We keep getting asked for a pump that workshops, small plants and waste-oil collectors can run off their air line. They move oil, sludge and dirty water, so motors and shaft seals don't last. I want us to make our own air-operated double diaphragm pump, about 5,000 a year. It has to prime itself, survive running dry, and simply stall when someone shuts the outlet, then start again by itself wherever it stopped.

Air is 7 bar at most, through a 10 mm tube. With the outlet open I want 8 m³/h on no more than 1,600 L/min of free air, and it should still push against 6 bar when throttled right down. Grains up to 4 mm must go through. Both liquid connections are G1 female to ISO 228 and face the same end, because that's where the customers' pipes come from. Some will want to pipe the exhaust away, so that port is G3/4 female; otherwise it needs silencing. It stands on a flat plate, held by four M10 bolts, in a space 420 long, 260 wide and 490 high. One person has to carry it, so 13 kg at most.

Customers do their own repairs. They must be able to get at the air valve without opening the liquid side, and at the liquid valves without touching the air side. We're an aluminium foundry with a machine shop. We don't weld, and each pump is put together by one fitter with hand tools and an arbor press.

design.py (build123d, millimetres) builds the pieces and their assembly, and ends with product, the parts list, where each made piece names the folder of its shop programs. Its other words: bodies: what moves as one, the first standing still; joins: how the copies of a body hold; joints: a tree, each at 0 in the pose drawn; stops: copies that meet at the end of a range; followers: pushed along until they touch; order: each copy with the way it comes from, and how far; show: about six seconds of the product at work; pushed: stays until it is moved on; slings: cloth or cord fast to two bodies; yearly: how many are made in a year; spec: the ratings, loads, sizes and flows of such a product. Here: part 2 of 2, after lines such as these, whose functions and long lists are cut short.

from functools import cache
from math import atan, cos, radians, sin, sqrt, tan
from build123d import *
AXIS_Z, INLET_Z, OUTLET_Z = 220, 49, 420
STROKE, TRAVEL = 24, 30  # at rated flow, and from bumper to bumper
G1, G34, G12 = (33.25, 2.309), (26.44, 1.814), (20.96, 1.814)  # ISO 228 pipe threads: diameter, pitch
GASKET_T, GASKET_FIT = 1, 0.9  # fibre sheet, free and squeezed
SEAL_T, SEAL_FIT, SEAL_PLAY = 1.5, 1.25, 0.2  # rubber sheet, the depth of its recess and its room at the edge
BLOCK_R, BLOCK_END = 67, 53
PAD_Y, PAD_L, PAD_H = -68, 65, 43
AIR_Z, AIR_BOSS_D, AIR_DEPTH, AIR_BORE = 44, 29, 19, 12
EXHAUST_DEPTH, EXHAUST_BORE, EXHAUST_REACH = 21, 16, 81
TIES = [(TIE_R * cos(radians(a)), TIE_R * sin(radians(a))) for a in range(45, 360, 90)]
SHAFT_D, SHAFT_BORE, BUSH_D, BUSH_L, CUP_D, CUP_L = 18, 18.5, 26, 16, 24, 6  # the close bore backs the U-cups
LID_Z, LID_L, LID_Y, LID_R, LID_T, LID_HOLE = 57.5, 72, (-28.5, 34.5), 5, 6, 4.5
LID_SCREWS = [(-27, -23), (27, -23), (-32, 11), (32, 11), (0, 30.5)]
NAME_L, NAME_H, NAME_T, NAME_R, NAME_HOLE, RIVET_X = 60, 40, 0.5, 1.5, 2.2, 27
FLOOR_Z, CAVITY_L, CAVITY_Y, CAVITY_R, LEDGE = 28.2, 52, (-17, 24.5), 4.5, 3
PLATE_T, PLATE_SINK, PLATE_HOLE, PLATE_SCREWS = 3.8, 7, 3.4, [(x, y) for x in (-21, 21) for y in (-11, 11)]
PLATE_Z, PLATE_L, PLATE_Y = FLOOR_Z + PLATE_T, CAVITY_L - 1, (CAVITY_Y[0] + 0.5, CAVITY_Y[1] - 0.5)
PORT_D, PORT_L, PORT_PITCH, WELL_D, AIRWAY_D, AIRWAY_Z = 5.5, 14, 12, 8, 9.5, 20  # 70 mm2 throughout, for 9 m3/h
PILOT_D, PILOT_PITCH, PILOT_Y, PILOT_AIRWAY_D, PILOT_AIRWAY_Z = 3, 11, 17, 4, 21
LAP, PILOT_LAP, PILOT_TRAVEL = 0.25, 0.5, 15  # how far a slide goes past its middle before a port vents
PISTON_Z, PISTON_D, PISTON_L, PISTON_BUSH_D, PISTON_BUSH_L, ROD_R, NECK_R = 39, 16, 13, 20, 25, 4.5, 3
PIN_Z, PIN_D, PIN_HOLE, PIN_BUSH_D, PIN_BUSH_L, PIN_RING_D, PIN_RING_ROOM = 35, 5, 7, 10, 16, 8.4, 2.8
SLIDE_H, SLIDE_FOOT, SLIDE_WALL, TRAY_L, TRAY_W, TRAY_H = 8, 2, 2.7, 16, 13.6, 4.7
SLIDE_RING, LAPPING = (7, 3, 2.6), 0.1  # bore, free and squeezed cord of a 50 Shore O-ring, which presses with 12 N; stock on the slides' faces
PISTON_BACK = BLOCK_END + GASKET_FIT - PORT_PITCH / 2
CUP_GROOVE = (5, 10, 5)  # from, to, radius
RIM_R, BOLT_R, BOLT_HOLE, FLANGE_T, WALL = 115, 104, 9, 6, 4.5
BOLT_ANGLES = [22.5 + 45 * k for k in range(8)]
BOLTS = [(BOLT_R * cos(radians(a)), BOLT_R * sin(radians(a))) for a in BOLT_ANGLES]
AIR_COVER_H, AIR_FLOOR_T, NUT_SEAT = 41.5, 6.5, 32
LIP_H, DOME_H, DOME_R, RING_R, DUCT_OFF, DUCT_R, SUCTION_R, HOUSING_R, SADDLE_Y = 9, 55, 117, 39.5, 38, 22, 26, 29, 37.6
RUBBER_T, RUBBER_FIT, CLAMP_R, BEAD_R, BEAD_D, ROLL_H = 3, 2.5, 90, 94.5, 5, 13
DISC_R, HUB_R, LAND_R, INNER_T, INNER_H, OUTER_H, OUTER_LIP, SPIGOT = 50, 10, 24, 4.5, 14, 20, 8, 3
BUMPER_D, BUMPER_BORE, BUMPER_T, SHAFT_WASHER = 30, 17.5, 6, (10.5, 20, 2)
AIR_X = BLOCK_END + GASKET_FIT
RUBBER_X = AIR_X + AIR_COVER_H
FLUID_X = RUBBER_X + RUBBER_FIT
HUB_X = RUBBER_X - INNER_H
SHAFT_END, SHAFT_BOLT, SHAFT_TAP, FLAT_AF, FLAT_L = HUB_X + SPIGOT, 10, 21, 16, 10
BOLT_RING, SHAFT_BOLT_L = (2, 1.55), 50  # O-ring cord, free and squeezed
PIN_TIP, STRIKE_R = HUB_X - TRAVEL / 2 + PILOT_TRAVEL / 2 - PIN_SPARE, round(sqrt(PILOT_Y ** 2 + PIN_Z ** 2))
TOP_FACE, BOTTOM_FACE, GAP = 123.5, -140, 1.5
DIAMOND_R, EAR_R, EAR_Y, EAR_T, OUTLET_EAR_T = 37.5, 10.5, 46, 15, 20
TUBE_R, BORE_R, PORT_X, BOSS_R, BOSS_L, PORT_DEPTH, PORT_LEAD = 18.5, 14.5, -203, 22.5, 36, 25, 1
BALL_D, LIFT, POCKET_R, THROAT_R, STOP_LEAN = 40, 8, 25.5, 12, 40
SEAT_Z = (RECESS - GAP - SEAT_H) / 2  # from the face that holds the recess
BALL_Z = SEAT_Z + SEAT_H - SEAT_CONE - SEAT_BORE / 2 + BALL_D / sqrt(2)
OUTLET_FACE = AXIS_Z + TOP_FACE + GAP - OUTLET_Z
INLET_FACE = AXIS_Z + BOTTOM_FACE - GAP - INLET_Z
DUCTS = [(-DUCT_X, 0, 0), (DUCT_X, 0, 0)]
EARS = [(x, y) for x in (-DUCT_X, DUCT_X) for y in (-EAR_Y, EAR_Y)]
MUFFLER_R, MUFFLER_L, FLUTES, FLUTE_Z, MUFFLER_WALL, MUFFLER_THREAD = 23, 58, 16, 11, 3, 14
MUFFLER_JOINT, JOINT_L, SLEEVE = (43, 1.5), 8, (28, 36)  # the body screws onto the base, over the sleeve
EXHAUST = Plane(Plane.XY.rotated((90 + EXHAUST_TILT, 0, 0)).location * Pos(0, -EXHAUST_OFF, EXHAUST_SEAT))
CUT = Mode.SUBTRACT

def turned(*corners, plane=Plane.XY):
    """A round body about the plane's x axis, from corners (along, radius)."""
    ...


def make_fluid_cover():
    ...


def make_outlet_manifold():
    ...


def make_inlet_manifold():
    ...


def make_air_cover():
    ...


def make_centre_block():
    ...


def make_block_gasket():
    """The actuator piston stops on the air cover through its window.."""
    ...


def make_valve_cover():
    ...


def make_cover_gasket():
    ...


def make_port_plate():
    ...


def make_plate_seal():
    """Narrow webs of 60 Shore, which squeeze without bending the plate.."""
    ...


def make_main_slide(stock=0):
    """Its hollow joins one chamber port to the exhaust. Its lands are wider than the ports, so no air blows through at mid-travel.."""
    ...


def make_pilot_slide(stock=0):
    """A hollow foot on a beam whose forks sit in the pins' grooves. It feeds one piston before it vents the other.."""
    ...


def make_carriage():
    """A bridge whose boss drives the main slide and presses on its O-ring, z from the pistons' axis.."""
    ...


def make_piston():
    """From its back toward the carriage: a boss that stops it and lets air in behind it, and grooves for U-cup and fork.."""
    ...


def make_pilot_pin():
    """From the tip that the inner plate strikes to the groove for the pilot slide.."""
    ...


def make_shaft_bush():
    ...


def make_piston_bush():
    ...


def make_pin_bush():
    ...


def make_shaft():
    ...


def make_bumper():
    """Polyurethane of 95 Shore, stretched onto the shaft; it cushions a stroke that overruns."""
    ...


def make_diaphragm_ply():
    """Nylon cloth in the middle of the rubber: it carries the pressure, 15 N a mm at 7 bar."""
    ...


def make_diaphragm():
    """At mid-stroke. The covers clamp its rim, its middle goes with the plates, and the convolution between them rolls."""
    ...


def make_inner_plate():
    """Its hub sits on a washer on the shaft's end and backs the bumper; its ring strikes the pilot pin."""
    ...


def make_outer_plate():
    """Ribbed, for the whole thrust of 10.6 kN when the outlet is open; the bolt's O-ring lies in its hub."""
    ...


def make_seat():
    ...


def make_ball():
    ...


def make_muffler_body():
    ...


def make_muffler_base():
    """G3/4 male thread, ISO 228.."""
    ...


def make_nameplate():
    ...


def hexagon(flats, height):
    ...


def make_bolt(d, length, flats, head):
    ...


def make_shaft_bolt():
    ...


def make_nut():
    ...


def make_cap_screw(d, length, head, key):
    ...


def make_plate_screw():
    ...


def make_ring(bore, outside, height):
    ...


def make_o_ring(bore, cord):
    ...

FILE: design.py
@cache
def make_u_cup(bore, outside, height):
    """Heel on x = 0; the lips stand 0.35 proud of bore and outside."""
    a, b = bore / 2, outside / 2
    return turned((0, a + 0.1), (0, b - 0.1), (height, b + 0.35), (height, b - 0.8), (height / 2, (a + b) / 2), (height, a + 0.8), (height, a - 0.35))


def make_fitting():
    """G1/2 male to 10 mm push-in."""
    with BuildPart() as p:
        add(hexagon(22, 6))
        add(turned((-10, 0), (-10, G12[0] / 2 - 1), (-9, G12[0] / 2), (0, G12[0] / 2), (0, 10), (6, 10), (9, 8.5), (9, 0), plane=Plane.ZX))
        add(turned((-10, 0), (-10, 4), (-5, 4), (-5, 5.1), (3, 5.1), (3, 6.5), (9, 6.5), (9, 0), plane=Plane.ZX), mode=CUT)
    return p.part


def make_collar():
    return turned((3, 5.1), (3, 6.5), (10.5, 6.5), (10.5, 9), (14.5, 9, 1), (14.5, 5.1, 0.5), plane=Plane.ZX)


def make_rivet():
    return turned((1.3, 0), (1.3, 1.9, 1.2), (0, 1.9), (0, 1.01), (-4, 1.01), (-4, 0), plane=Plane.ZX)


def make_label():
    with BuildPart() as p:
        with BuildSketch():
            with Locations((0, TUBE_R + 0.1)):
                Rectangle(38, 0.2)
        revolve(axis=Axis.X, revolution_arc=115)
    return p.part


def make_cover_label():
    with BuildPart() as p:
        with BuildSketch():
            RectangleRounded(52, 40, 2)
        extrude(amount=0.2)
    return p.part


if __name__ == "__main__":
    centre = Pos(0, 0, AXIS_Z)
    sides = [centre * Rot(0, 0, 180), centre]
    inward = lambda x, y, z, s: centre * Pos(s * x, y, z) * Rot(0, 0, 90 + 90 * s)  # a piece's +x points to the middle
    along = Rot(0, 90, 0)
    main, pilot = centre * Pos(PORT_PITCH / 2), centre * Pos(PILOT_TRAVEL / 2)
    pistons = [Pos(PORT_PITCH / 2) * inward(PISTON_BACK, 0, PISTON_Z, s) for s in (-1, 1)]
    valves = [Pos(x, 0, z) for z in (AXIS_Z + BOTTOM_FACE, OUTLET_Z + OUTLET_FACE) for x, _, _ in DUCTS]
    upper, lower = OUTLET_Z + OUTLET_FACE + OUTLET_EAR_T, AXIS_Z + BOTTOM_FACE + EAR_T + 1
    front = centre * Plane.XZ.offset(-PAD_Y).location
    muffler = centre * EXHAUST.location
    lid = centre * Pos(0, 0, LID_Z)
    sunk = -(SEAL_FIT + SEAL_T) / 2
    nut, washer = make_nut(), make_ring(8.4, 16, 1.6)
    assembly = Compound(children=[
        centre * make_centre_block(),  # Centre block-1
        *[side * Pos(AIR_X) * make_air_cover() for side in sides],  # Air cover
        *[side * Pos(FLUID_X) * make_fluid_cover() for side in sides],  # Fluid cover
        Pos(0, 0, INLET_Z) * make_inlet_manifold(),  # Inlet manifold-1
        Pos(0, 0, OUTLET_Z) * make_outlet_manifold(),  # Outlet manifold-1
        *[centre * Plane.YZ.offset(s * (BLOCK_END + GASKET_FIT / 2) - GASKET_T / 2).location * make_block_gasket() for s in (-1, 1)],  # Block gasket
        *[side * Pos(AIR_X + AIR_FLOOR_T, y, z) * along * make_cap_screw(8, 25, 13, 6) for side in sides for y, z in TIES],  # Air cover screw
        centre * make_shaft(),  # Shaft-1
        *[inward(BLOCK_END, 0, 0, s) * make_shaft_bush() for s in (-1, 1)],  # Shaft bush
        *[side * Pos(BLOCK_END - BUSH_L - CUP_L) * make_u_cup(SHAFT_D, CUP_D, CUP_L - 0.5) for side in sides],  # Shaft U-cup
        *[side * Pos(HUB_X - BUMPER_T) * along * make_bumper() for side in sides],  # Bumper
        *[side * Pos(SHAFT_END) * along * make_ring(*SHAFT_WASHER) for side in sides],  # Shaft washer
        *[side * Pos(RUBBER_X) * make_inner_plate() for side in sides],  # Inner plate
        *[side * Pos(RUBBER_X + RUBBER_FIT / 2) * make_diaphragm() for side in sides],  # Diaphragm
        *[side * Pos(RUBBER_X + RUBBER_FIT / 2) * make_diaphragm_ply() for side in sides],  # Diaphragm ply
        *[side * Pos(FLUID_X) * make_outer_plate() for side in sides],  # Outer plate
        *[side * Pos(FLUID_X + OUTER_H - BOLT_RING[1] / 2) * along * make_o_ring(SHAFT_BOLT, BOLT_RING[0]) for side in sides],  # Bolt O-ring
        *[side * Pos(FLUID_X + OUTER_H) * along * make_shaft_bolt() for side in sides],  # Shaft bolt
        *[side * Pos(FLUID_X + LIP_H, y, z) * along * washer for side in sides for y, z in BOLTS],  # Cover washer
        *[side * Pos(FLUID_X + LIP_H + 1.6, y, z) * along * make_bolt(8, 35, 13, 5.3) for side in sides for y, z in BOLTS],  # Cover bolt
        *[side * Rot(a, 0, 0) * Pos(AIR_X + NUT_SEAT - 6.8, BOLT_R) * along * nut for side in sides for a in BOLT_ANGLES],  # Cover nut
        *[place * Pos(0, 0, SEAT_Z) * make_seat() for place in valves],  # Seat
        *[place * Pos(0, 0, BALL_Z) * make_ball() for place in valves],  # Ball
        *[Pos(x, y, z) * washer for z in (lower, upper) for x, y in EARS],  # Washer
        *[Pos(x, y, lower + 1.6) * make_bolt(8, 45, 13, 5.3) for x, y in EARS],  # Inlet bolt
        *[Pos(x, y, upper + 1.6) * make_bolt(8, 50, 13, 5.3) for x, y in EARS],  # Outlet bolt
        *[Pos(x, y, z - EAR_T - 6.8) * nut for z in (INLET_Z + INLET_FACE, AXIS_Z + TOP_FACE) for x, y in EARS],  # Flange nut
        centre * Pos(0, 0, FLOOR_Z + sunk) * make_plate_seal(),  # Plate seal-1
        centre * Pos(0, 0, FLOOR_Z) * make_port_plate(),  # Port plate-1
        *[centre * Pos(x, y, PLATE_Z - 0.14) * make_plate_screw() for x, y in PLATE_SCREWS],  # Plate screw
        main * Pos(0, 0, PLATE_Z) * make_main_slide(),  # Main slide-1
        main * Pos(0, 0, PLATE_Z + SLIDE_H + SLIDE_RING[2] / 2) * make_o_ring(*SLIDE_RING[:2]),  # Slide O-ring-1
        main * Pos(0, 0, PISTON_Z) * make_carriage(),  # Carriage-1
        *[place * make_piston() for place in pistons],  # Piston
        *[place * Pos(CUP_GROOVE[0] + 0.2) * make_u_cup(10, PISTON_D, 4.5) for place in pistons],  # Piston U-cup
        *[inward(BLOCK_END, 0, PISTON_Z, s) * make_piston_bush() for s in (-1, 1)],  # Piston bush
        pilot * Pos(0, PILOT_Y, PLATE_Z) * make_pilot_slide(),  # Pilot slide-1
        *[Pos(PILOT_TRAVEL / 2) * inward(PIN_TIP, PILOT_Y, PIN_Z, s) * make_pilot_pin() for s in (-1, 1)],  # Pilot pin
        *[inward(BLOCK_END, PILOT_Y, PIN_Z, s) * make_pin_bush() for s in (-1, 1)],  # Pin bush
        *[inward(BLOCK_END - PIN_BUSH_L - PIN_RING_ROOM / 2, PILOT_Y, PIN_Z, s) * along * make_o_ring(PIN_D, 2) for s in (-1, 1)],  # Pin O-ring
        centre * Pos(0, 0, LID_Z + sunk) * make_cover_gasket(),  # Cover gasket-1
        lid * make_valve_cover(),  # Valve cover-1
        *[lid * Pos(x, y, LID_T) * make_cap_screw(4, 14, 7, 3) for x, y in LID_SCREWS],  # Valve cover screw
        lid * Pos(0, 1.5, LID_T) * make_cover_label(),  # Cover label-1
        front * Pos(0, AIR_Z) * make_fitting(),  # Air fitting-1
        front * Pos(0, AIR_Z) * make_collar(),  # Fitting collar-1
        muffler * make_muffler_base(),  # Muffler base-1
        muffler * make_muffler_body(),  # Muffler body-1
        muffler * Pos(0, 0, MUFFLER_WALL) * make_ring(*SLEEVE, MUFFLER_L - 2 * MUFFLER_WALL),  # Muffler sleeve-1
        front * make_nameplate(),  # Nameplate-1
        *[front * Pos(x, 0, NAME_T) * make_rivet() for x in (-RIVET_X, RIVET_X)],  # Rivet
        Pos(-42, 0, OUTLET_Z) * Rot(68, 0, 0) * make_label(),  # Warning label-1
    ])

BLUE, RUBBER, ACETAL = "#1f72a8 paint", "black rubber", "white plastic"
made = lambda name, material, finish, **more: {name: {"folder": name.lower().replace(" ", "_"), "material": material, "finish": finish, **more}}
seal = lambda name: {"bought": name, "material": "rubber NBR", "finish": RUBBER}
thread = lambda male, size, start, end: {"male": male, "d": size[0], "pitch": size[1], "from": list(start), "to": list(end)}
both = lambda *names: [f"{name}-{k}" for name in names for k in (1, 2)]
many = lambda name, first, last: [f"{name}-{k}" for k in range(first, last + 1)]
slide = lambda name, moves, axis, travel, **more: {"name": name, "type": "slide", "on": "frame", "moves": moves, "at": [0, 0, AXIS_Z], "axis": axis, "range": travel, **more}
fetch = lambda copies, *moves: {"put": copies, "path": [list(Vector(way) * far) for way, far in moves]}
put = lambda copies, way, travel: {"put": copies, "from": list(way), "travel": travel}
UP, DOWN, FRONT = (0, 0, 1), (0, 0, -1), (0, -1, 0)
ENDS = [(1, (-1, 0, 0), (1, 0, 0)), (2, (1, 0, 0), (-1, 0, 0))]  # copy number, outward, inward
diaphragm_on = lambda k, out, _: [put([copy], out, 70) for copy in (f"Bumper-{k}", f"Shaft washer-{k}", f"Inner plate-{k}", f"@diaphragm {k}", f"Outer plate-{k}", f"Bolt O-ring-{k}", f"Shaft bolt-{k}")]
BALLS = ["left inlet", "right inlet", "left outlet", "right outlet"]
HALF, TURN, BAR, THRUST, EXHAUST_MOUTH = TRAVEL / 2, STROKE / 2, 7, 10600, list(EXHAUST.origin + (0, 0, AXIS_Z))
flow = lambda medium, start, end, opened, shut, bore: {"of": medium, "bar": BAR, "in": start, "out": end, "open": opened, "shut": shut, "bore": bore}
product = {
    "name": "Air-operated double diaphragm pump",
    "yearly": 5000,
    "pieces": {
        # The A356 castings are used as cast (yield 90 N/mm2): 7 bar stresses their walls to 10, and screws engage 2 d or more
        **made("Centre block", "aluminium A356", BLUE, threads=[thread(False, G34, EXHAUST.origin, EXHAUST.origin - EXHAUST.z_dir * EXHAUST_DEPTH)]),
        **made("Air cover", "aluminium A380", BLUE),
        **made("Fluid cover", "aluminium A356", BLUE),
        **made("Inlet manifold", "aluminium A356", BLUE),
        **made("Outlet manifold", "aluminium A356", BLUE),
        **made("Valve cover", "aluminium A380", BLUE),
        **made("Inner plate", "aluminium A380", "aluminium"),
        **made("Outer plate", "aluminium A380", "aluminium"),
        **made("Carriage", "zinc", "zinc"),
        **made("Shaft", "stainless steel 420", "stainless steel"),
        **made("Pilot pin", "stainless steel 303", "stainless steel"),
        **made("Port plate", "stainless steel 304", "stainless steel"),
        **made("Nameplate", "aluminium 5052-H32", "#2a211c paint"),
        **made("Diaphragm", "rubber NBR", RUBBER),
        **made("Diaphragm ply", "fabric", "white cloth"),
        **made("Seat", "rubber NBR", RUBBER),
        **made("Bumper", "rubber PU", RUBBER),
        **made("Block gasket", "card", "dark grey plastic"),
        **made("Cover gasket", "rubber NBR", RUBBER),
        **made("Plate seal", "rubber NBR", RUBBER),
        **made("Main slide", "acetal (POM)", ACETAL),
        **made("Pilot slide", "acetal (POM)", ACETAL),
        **made("Piston", "acetal (POM)", ACETAL),
        **made("Shaft bush", "acetal (POM)", ACETAL),
        **made("Piston bush", "acetal (POM)", ACETAL),
        **made("Pin bush", "acetal (POM)", ACETAL),
        **made("Muffler body", "PP-GF30", "black plastic", threads=[thread(False, MUFFLER_JOINT, (0, 0, 0), (0, 0, JOINT_L))]),
        **made("Muffler base", "PP-GF30", "black plastic", threads=[thread(True, G34, (0, 0, 0), (0, 0, -MUFFLER_THREAD)), thread(True, MUFFLER_JOINT, (0, 0, 0), (0, 0, JOINT_L))]),
        # The blue fasteners are bought zinc-plated and get their paint on the finished pump
        "Cover bolt": {"bought": "ISO4017 M8x35", "finish": BLUE},
        "Inlet bolt": {"bought": "ISO4017 M8x45", "finish": BLUE},
        "Outlet bolt": {"bought": "ISO4017 M8x50", "finish": BLUE},
        "Cover nut": {"bought": "ISO4032 M8", "finish": BLUE},
        "Flange nut": {"bought": "ISO4032 M8", "finish": BLUE},
        "Washer": {"bought": "ISO7089 M8", "finish": BLUE},
        "Cover washer": {"bought": "ISO7089 M8", "finish": BLUE},
        "Shaft washer": {"bought": "ISO7089 M10", "material": "stainless steel 304", "finish": "stainless steel"},
        "Shaft bolt": {"bought": "hexagon flange bolt DIN 6921 M10x50, A2", "material": "stainless steel 304", "finish": "stainless steel",
                       "threads": [thread(True, (SHAFT_BOLT, 1.5), (0, 0, 0), (0, 0, -SHAFT_BOLT_L))]},
        "Air cover screw": {"bought": "ISO4762 M8x25"},
        "Valve cover screw": {"bought": "ISO4762 M4x14", "finish": BLUE},
        "Plate screw": {"bought": "ISO10642 M3x10", "material": "stainless steel 304", "finish": "stainless steel"},
        "Ball": seal("ground rubber valve ball 40, NBR 70"),
        "Bolt O-ring": seal("ORING 10x2"),
        "Slide O-ring": seal("ORING 7x3"),
        "Pin O-ring": seal("ORING 5x2"),
        "Shaft U-cup": seal("U-cup rod seal 18 x 24 x 5.5, NBR"),
        "Piston U-cup": seal("U-cup piston seal 10 x 16 x 4.5, NBR"),
        "Air fitting": {"bought": "push-in fitting G1/2 x 10", "material": "brass C360", "finish": "brass", "threads": [thread(True, G12, (0, 0, 0), (0, 0, -10))]},
        "Fitting collar": {"bought": "push-in fitting G1/2 x 10", "material": "acetal (POM)", "finish": "#4a55c8 plastic"},
        "Muffler sleeve": {"bought": "porous sintered PE tube 36 x 28 x 52", "material": "HDPE", "finish": "black plastic", "grams": 18},
        "Rivet": {"bought": "round-head knurled drive rivet 2 x 4", "material": "stainless steel 304", "finish": BLUE},
        "Cover label": {"bought": "self-adhesive film label 52 x 40", "material": "PVC", "finish": "#2a211c plastic"},
        "Warning label": {"bought": "self-adhesive film label 38 x 37", "material": "PVC", "finish": "white plastic"},
    },
    "bodies": {
        "frame": ["Centre block-1"],
        "shaft": ["Shaft-1", *both("Bumper", "Shaft washer", "Inner plate", "Outer plate", "Bolt O-ring", "Shaft bolt")],
        "main valve": ["Main slide-1", "Slide O-ring-1", "Carriage-1", *both("Piston", "Piston U-cup")],
        "pilot valve": ["Pilot slide-1", *both("Pilot pin")],
        **{f"{name} ball": [f"Ball-{k}"] for k, name in enumerate(BALLS, 1)},
    },
    "joins": [
        *[[copy, "Centre block-1", "press"] for copy in both("Shaft bush", "Piston bush", "Pin bush", "Rivet")],
        *[[f"Diaphragm-{k}", f"Diaphragm ply-{k}", "overmould"] for k in (1, 2)],
        ["Warning label-1", "Outlet manifold-1", "glue"],
        ["Cover label-1", "Valve cover-1", "glue"],
    ],
    "joints": [
        slide("stroke", "shaft", [1, 0, 0], [-HALF, HALF], holds_by="load"),
        slide("pilot", "pilot valve", [1, 0, 0], [-PILOT_TRAVEL, 0]),
        slide("valve", "main valve", [1, 0, 0], [-PORT_PITCH, 0], holds_by="load"),
        *[slide(name, f"{name} ball", [0, 0, 1], [0, LIFT], holds_by="load") for name in BALLS],
    ],
    "stops": [
        {"joint": "stroke", "at": HALF, "between": ["Bumper-1", "Air cover-1"]},
        {"joint": "stroke", "at": -HALF, "between": ["Bumper-2", "Air cover-2"]},
        *[{"joint": "pilot", "at": at, "between": ["Pilot slide-1", "Centre block-1"]} for at in (-PILOT_TRAVEL, 0)],
        {"joint": "valve", "at": -PORT_PITCH, "between": ["Piston-1", "Air cover-1"]},
        {"joint": "valve", "at": 0, "between": ["Piston-2", "Air cover-2"]},
        *[{"joint": name, "at": 0, "between": [f"Ball-{k}", f"Seat-{k}"]} for k, name in enumerate(BALLS, 1)],
        *[{"joint": name, "at": LIFT, "between": [f"Ball-{k}", cage]} for k, (name, cage) in enumerate(zip(BALLS, both("Fluid cover") + 2 * ["Outlet manifold-1"]), 1)],
    ],
    "followers": [{"joint": "pilot", "between": ["Pilot pin-2", "Inner plate-2"], "pushed": True}, {"joint": "pilot", "between": ["Pilot pin-1", "Inner plate-1"], "pushed": True}],
    "slings": [[copy, "frame", "shaft"] for copy in both("Diaphragm", "Diaphragm ply")],
    "order": [
        {"put": ["Centre block-1"]},
        *[put([f"{name}-{k}"], out, 40) for k, out, _ in ENDS for name in ("Shaft U-cup", "Shaft bush", "Piston bush")],
        *[put(copies, UP, 50) for copies in (["Plate seal-1"], ["Port plate-1"], many("Plate screw", 1, 4), ["Main slide-1"], ["Slide O-ring-1"])],
        *[step for k, out, _ in ENDS for step in (
            {"group": f"piston {k}", "steps": [{"put": [f"Piston-{k}"]}, put([f"Piston U-cup-{k}"], out, 12)]},
            put([f"@piston {k}"], out, 50),
            *[put([f"{name}-{k}"], out, 50) for name in ("Pilot pin", "Pin O-ring", "Pin bush")])],  # the O-ring passes only the pin's chamfered tip
        *[put(copies, UP, 50) for copies in (["Pilot slide-1", "Carriage-1"], ["Cover gasket-1"], ["Valve cover-1"], many("Valve cover screw", 1, 5))],
        *[put(copies, out, 70) for k, out, _ in ENDS for copies in ([f"Block gasket-{k}"], [f"Air cover-{k}"], many("Air cover screw", 4 * k - 3, 4 * k))],
        *[{"group": f"diaphragm {k}", "steps": [{"put": [f"Diaphragm ply-{k}"]}, put([f"Diaphragm-{k}"], out, 20)]} for k, out, _ in ENDS],
        {"group": "shaft", "steps": [{"put": ["Shaft-1"]}, *diaphragm_on(*ENDS[0])]},  # held by the flats at its free end
        put(["@shaft"], ENDS[0][1], 190),
        *diaphragm_on(*ENDS[1]),  # held by the first bolt
        *[put([f"Fluid cover-{k}"], out, 70) for k, out, _ in ENDS],
        *[step for k, out, back in ENDS for step in (
            fetch(many("Cover nut", 8 * k - 7, 8 * k - 4), (back, 14), (UP, 110)), fetch(many("Cover nut", 8 * k - 3, 8 * k), (back, 14), (DOWN, 110)),
            *[put(many(name, 8 * k - 7, 8 * k), out, 80) for name in ("Cover washer", "Cover bolt")])],
        *[put(copies, DOWN, 50) for copies in (many("Ball", 1, 2), many("Seat", 1, 2), ["Inlet manifold-1"])],
        *[fetch(many(name, 2 * k - 1, 2 * k), move, (out, 50)) for k, out, _ in ENDS for name, move in (("Washer", (UP, 8)), ("Inlet bolt", (UP, 46)), ("Flange nut", (DOWN, 12)))],
        *[put(copies, UP, 55) for copies in (many("Seat", 3, 4), many("Ball", 3, 4), ["Outlet manifold-1"], many("Washer", 5, 8), many("Outlet bolt", 1, 4))],
        *[fetch(many("Flange nut", 2 * k + 3, 2 * k + 4), (DOWN, 14), (out, 50)) for k, out, _ in ENDS],
        {"group": "muffler", "steps": [{"put": ["Muffler body-1"]}, put(["Muffler sleeve-1"], -EXHAUST.z_dir, 65), put(["Muffler base-1"], -EXHAUST.z_dir, 10)]},
        put(["@muffler"], EXHAUST.z_dir, 25),
        put(["Air fitting-1", "Fitting collar-1"], FRONT, 20), put(["Nameplate-1"], FRONT, 10), put(both("Rivet"), FRONT, 10),
        put(["Warning label-1"], (0, -1, 1), 20), put(["Cover label-1"], UP, 10),
    ],
    "show": [  # near the end of each stroke the pilot trips, and the main valve goes over before a bumper lands
        {"move": {"stroke": -2, "left outlet": LIFT, "right inlet": LIFT}, "seconds": 0.3, "steady": True},
        {"move": {"stroke": 1 - TURN}, "seconds": 1.1, "steady": True},
        {"move": {"stroke": -TURN, "valve": -PORT_PITCH, "left outlet": 0, "right inlet": 0}, "seconds": 0.4},
        {"move": {"stroke": 2 - TURN, "right outlet": LIFT, "left inlet": LIFT}, "seconds": 0.3, "steady": True},
        {"move": {"stroke": TURN - 1}, "seconds": 2.4, "steady": True},
        {"move": {"stroke": TURN, "valve": 0, "right outlet": 0, "left inlet": 0}, "seconds": 0.4},
        {"move": {"stroke": 0, "left outlet": LIFT, "right inlet": LIFT}, "seconds": 1.2, "steady": True},
        {"move": {"left outlet": 0, "right inlet": 0}, "seconds": 0.2},
    ],
    "spec": {
        "size": [377, 230, 443],
        "grams": 11000,
        "mates": [
            *[[f"{name} manifold-1", "G1 port", [PORT_X, 0, z], [-1, 0, 0]] for name, z in (("Inlet", INLET_Z), ("Outlet", OUTLET_Z))],
            ["Centre block-1", "G1/2 port", [0, PAD_Y, AXIS_Z + AIR_Z], list(FRONT)],
            ["Centre block-1", "G3/4 port", EXHAUST_MOUTH, list(EXHAUST.z_dir)],
            ["Air fitting-1", "push-in 10"],
        ],
        "work": [{"drive": name, "by": "fluid", "out": name, "travel": travel, "newtons": load, "rated": thrust}
                 for name, travel, load, thrust in (("stroke", TRAVEL, 9000, THRUST), ("valve", PORT_PITCH, 80, 140))],
        "loads": [{"joint": "stroke", "newtons": THRUST},
                  *[{"in": copy, "bar": BAR} for copy in (*both("Fluid cover", "Air cover"), "Inlet manifold-1", "Outlet manifold-1", "Centre block-1", "Valve cover-1")]],
        "flows": [
            *[flow("oil", [PORT_X + 10, 0, INLET_Z], [PORT_X + 10, 0, OUTLET_Z], {f"{side} inlet": LIFT, f"{side} outlet": LIFT}, dict.fromkeys(BALLS, 0), 5) for side in ("left", "right")],
            *[f for s, feed, vent in ((-1, 0, -PORT_PITCH), (1, -PORT_PITCH, 0)) for f in (
                flow("air", [0, PAD_Y, AXIS_Z + AIR_Z], [s * (AIR_X + 20), 0, AXIS_Z + 55], {"valve": feed}, {"valve": vent}, 5),
                flow("air", [s * (AIR_X + 20), 0, AXIS_Z + 55], EXHAUST_MOUTH, {"valve": vent}, {"valve": feed}, 5))],
        ],
    },
}
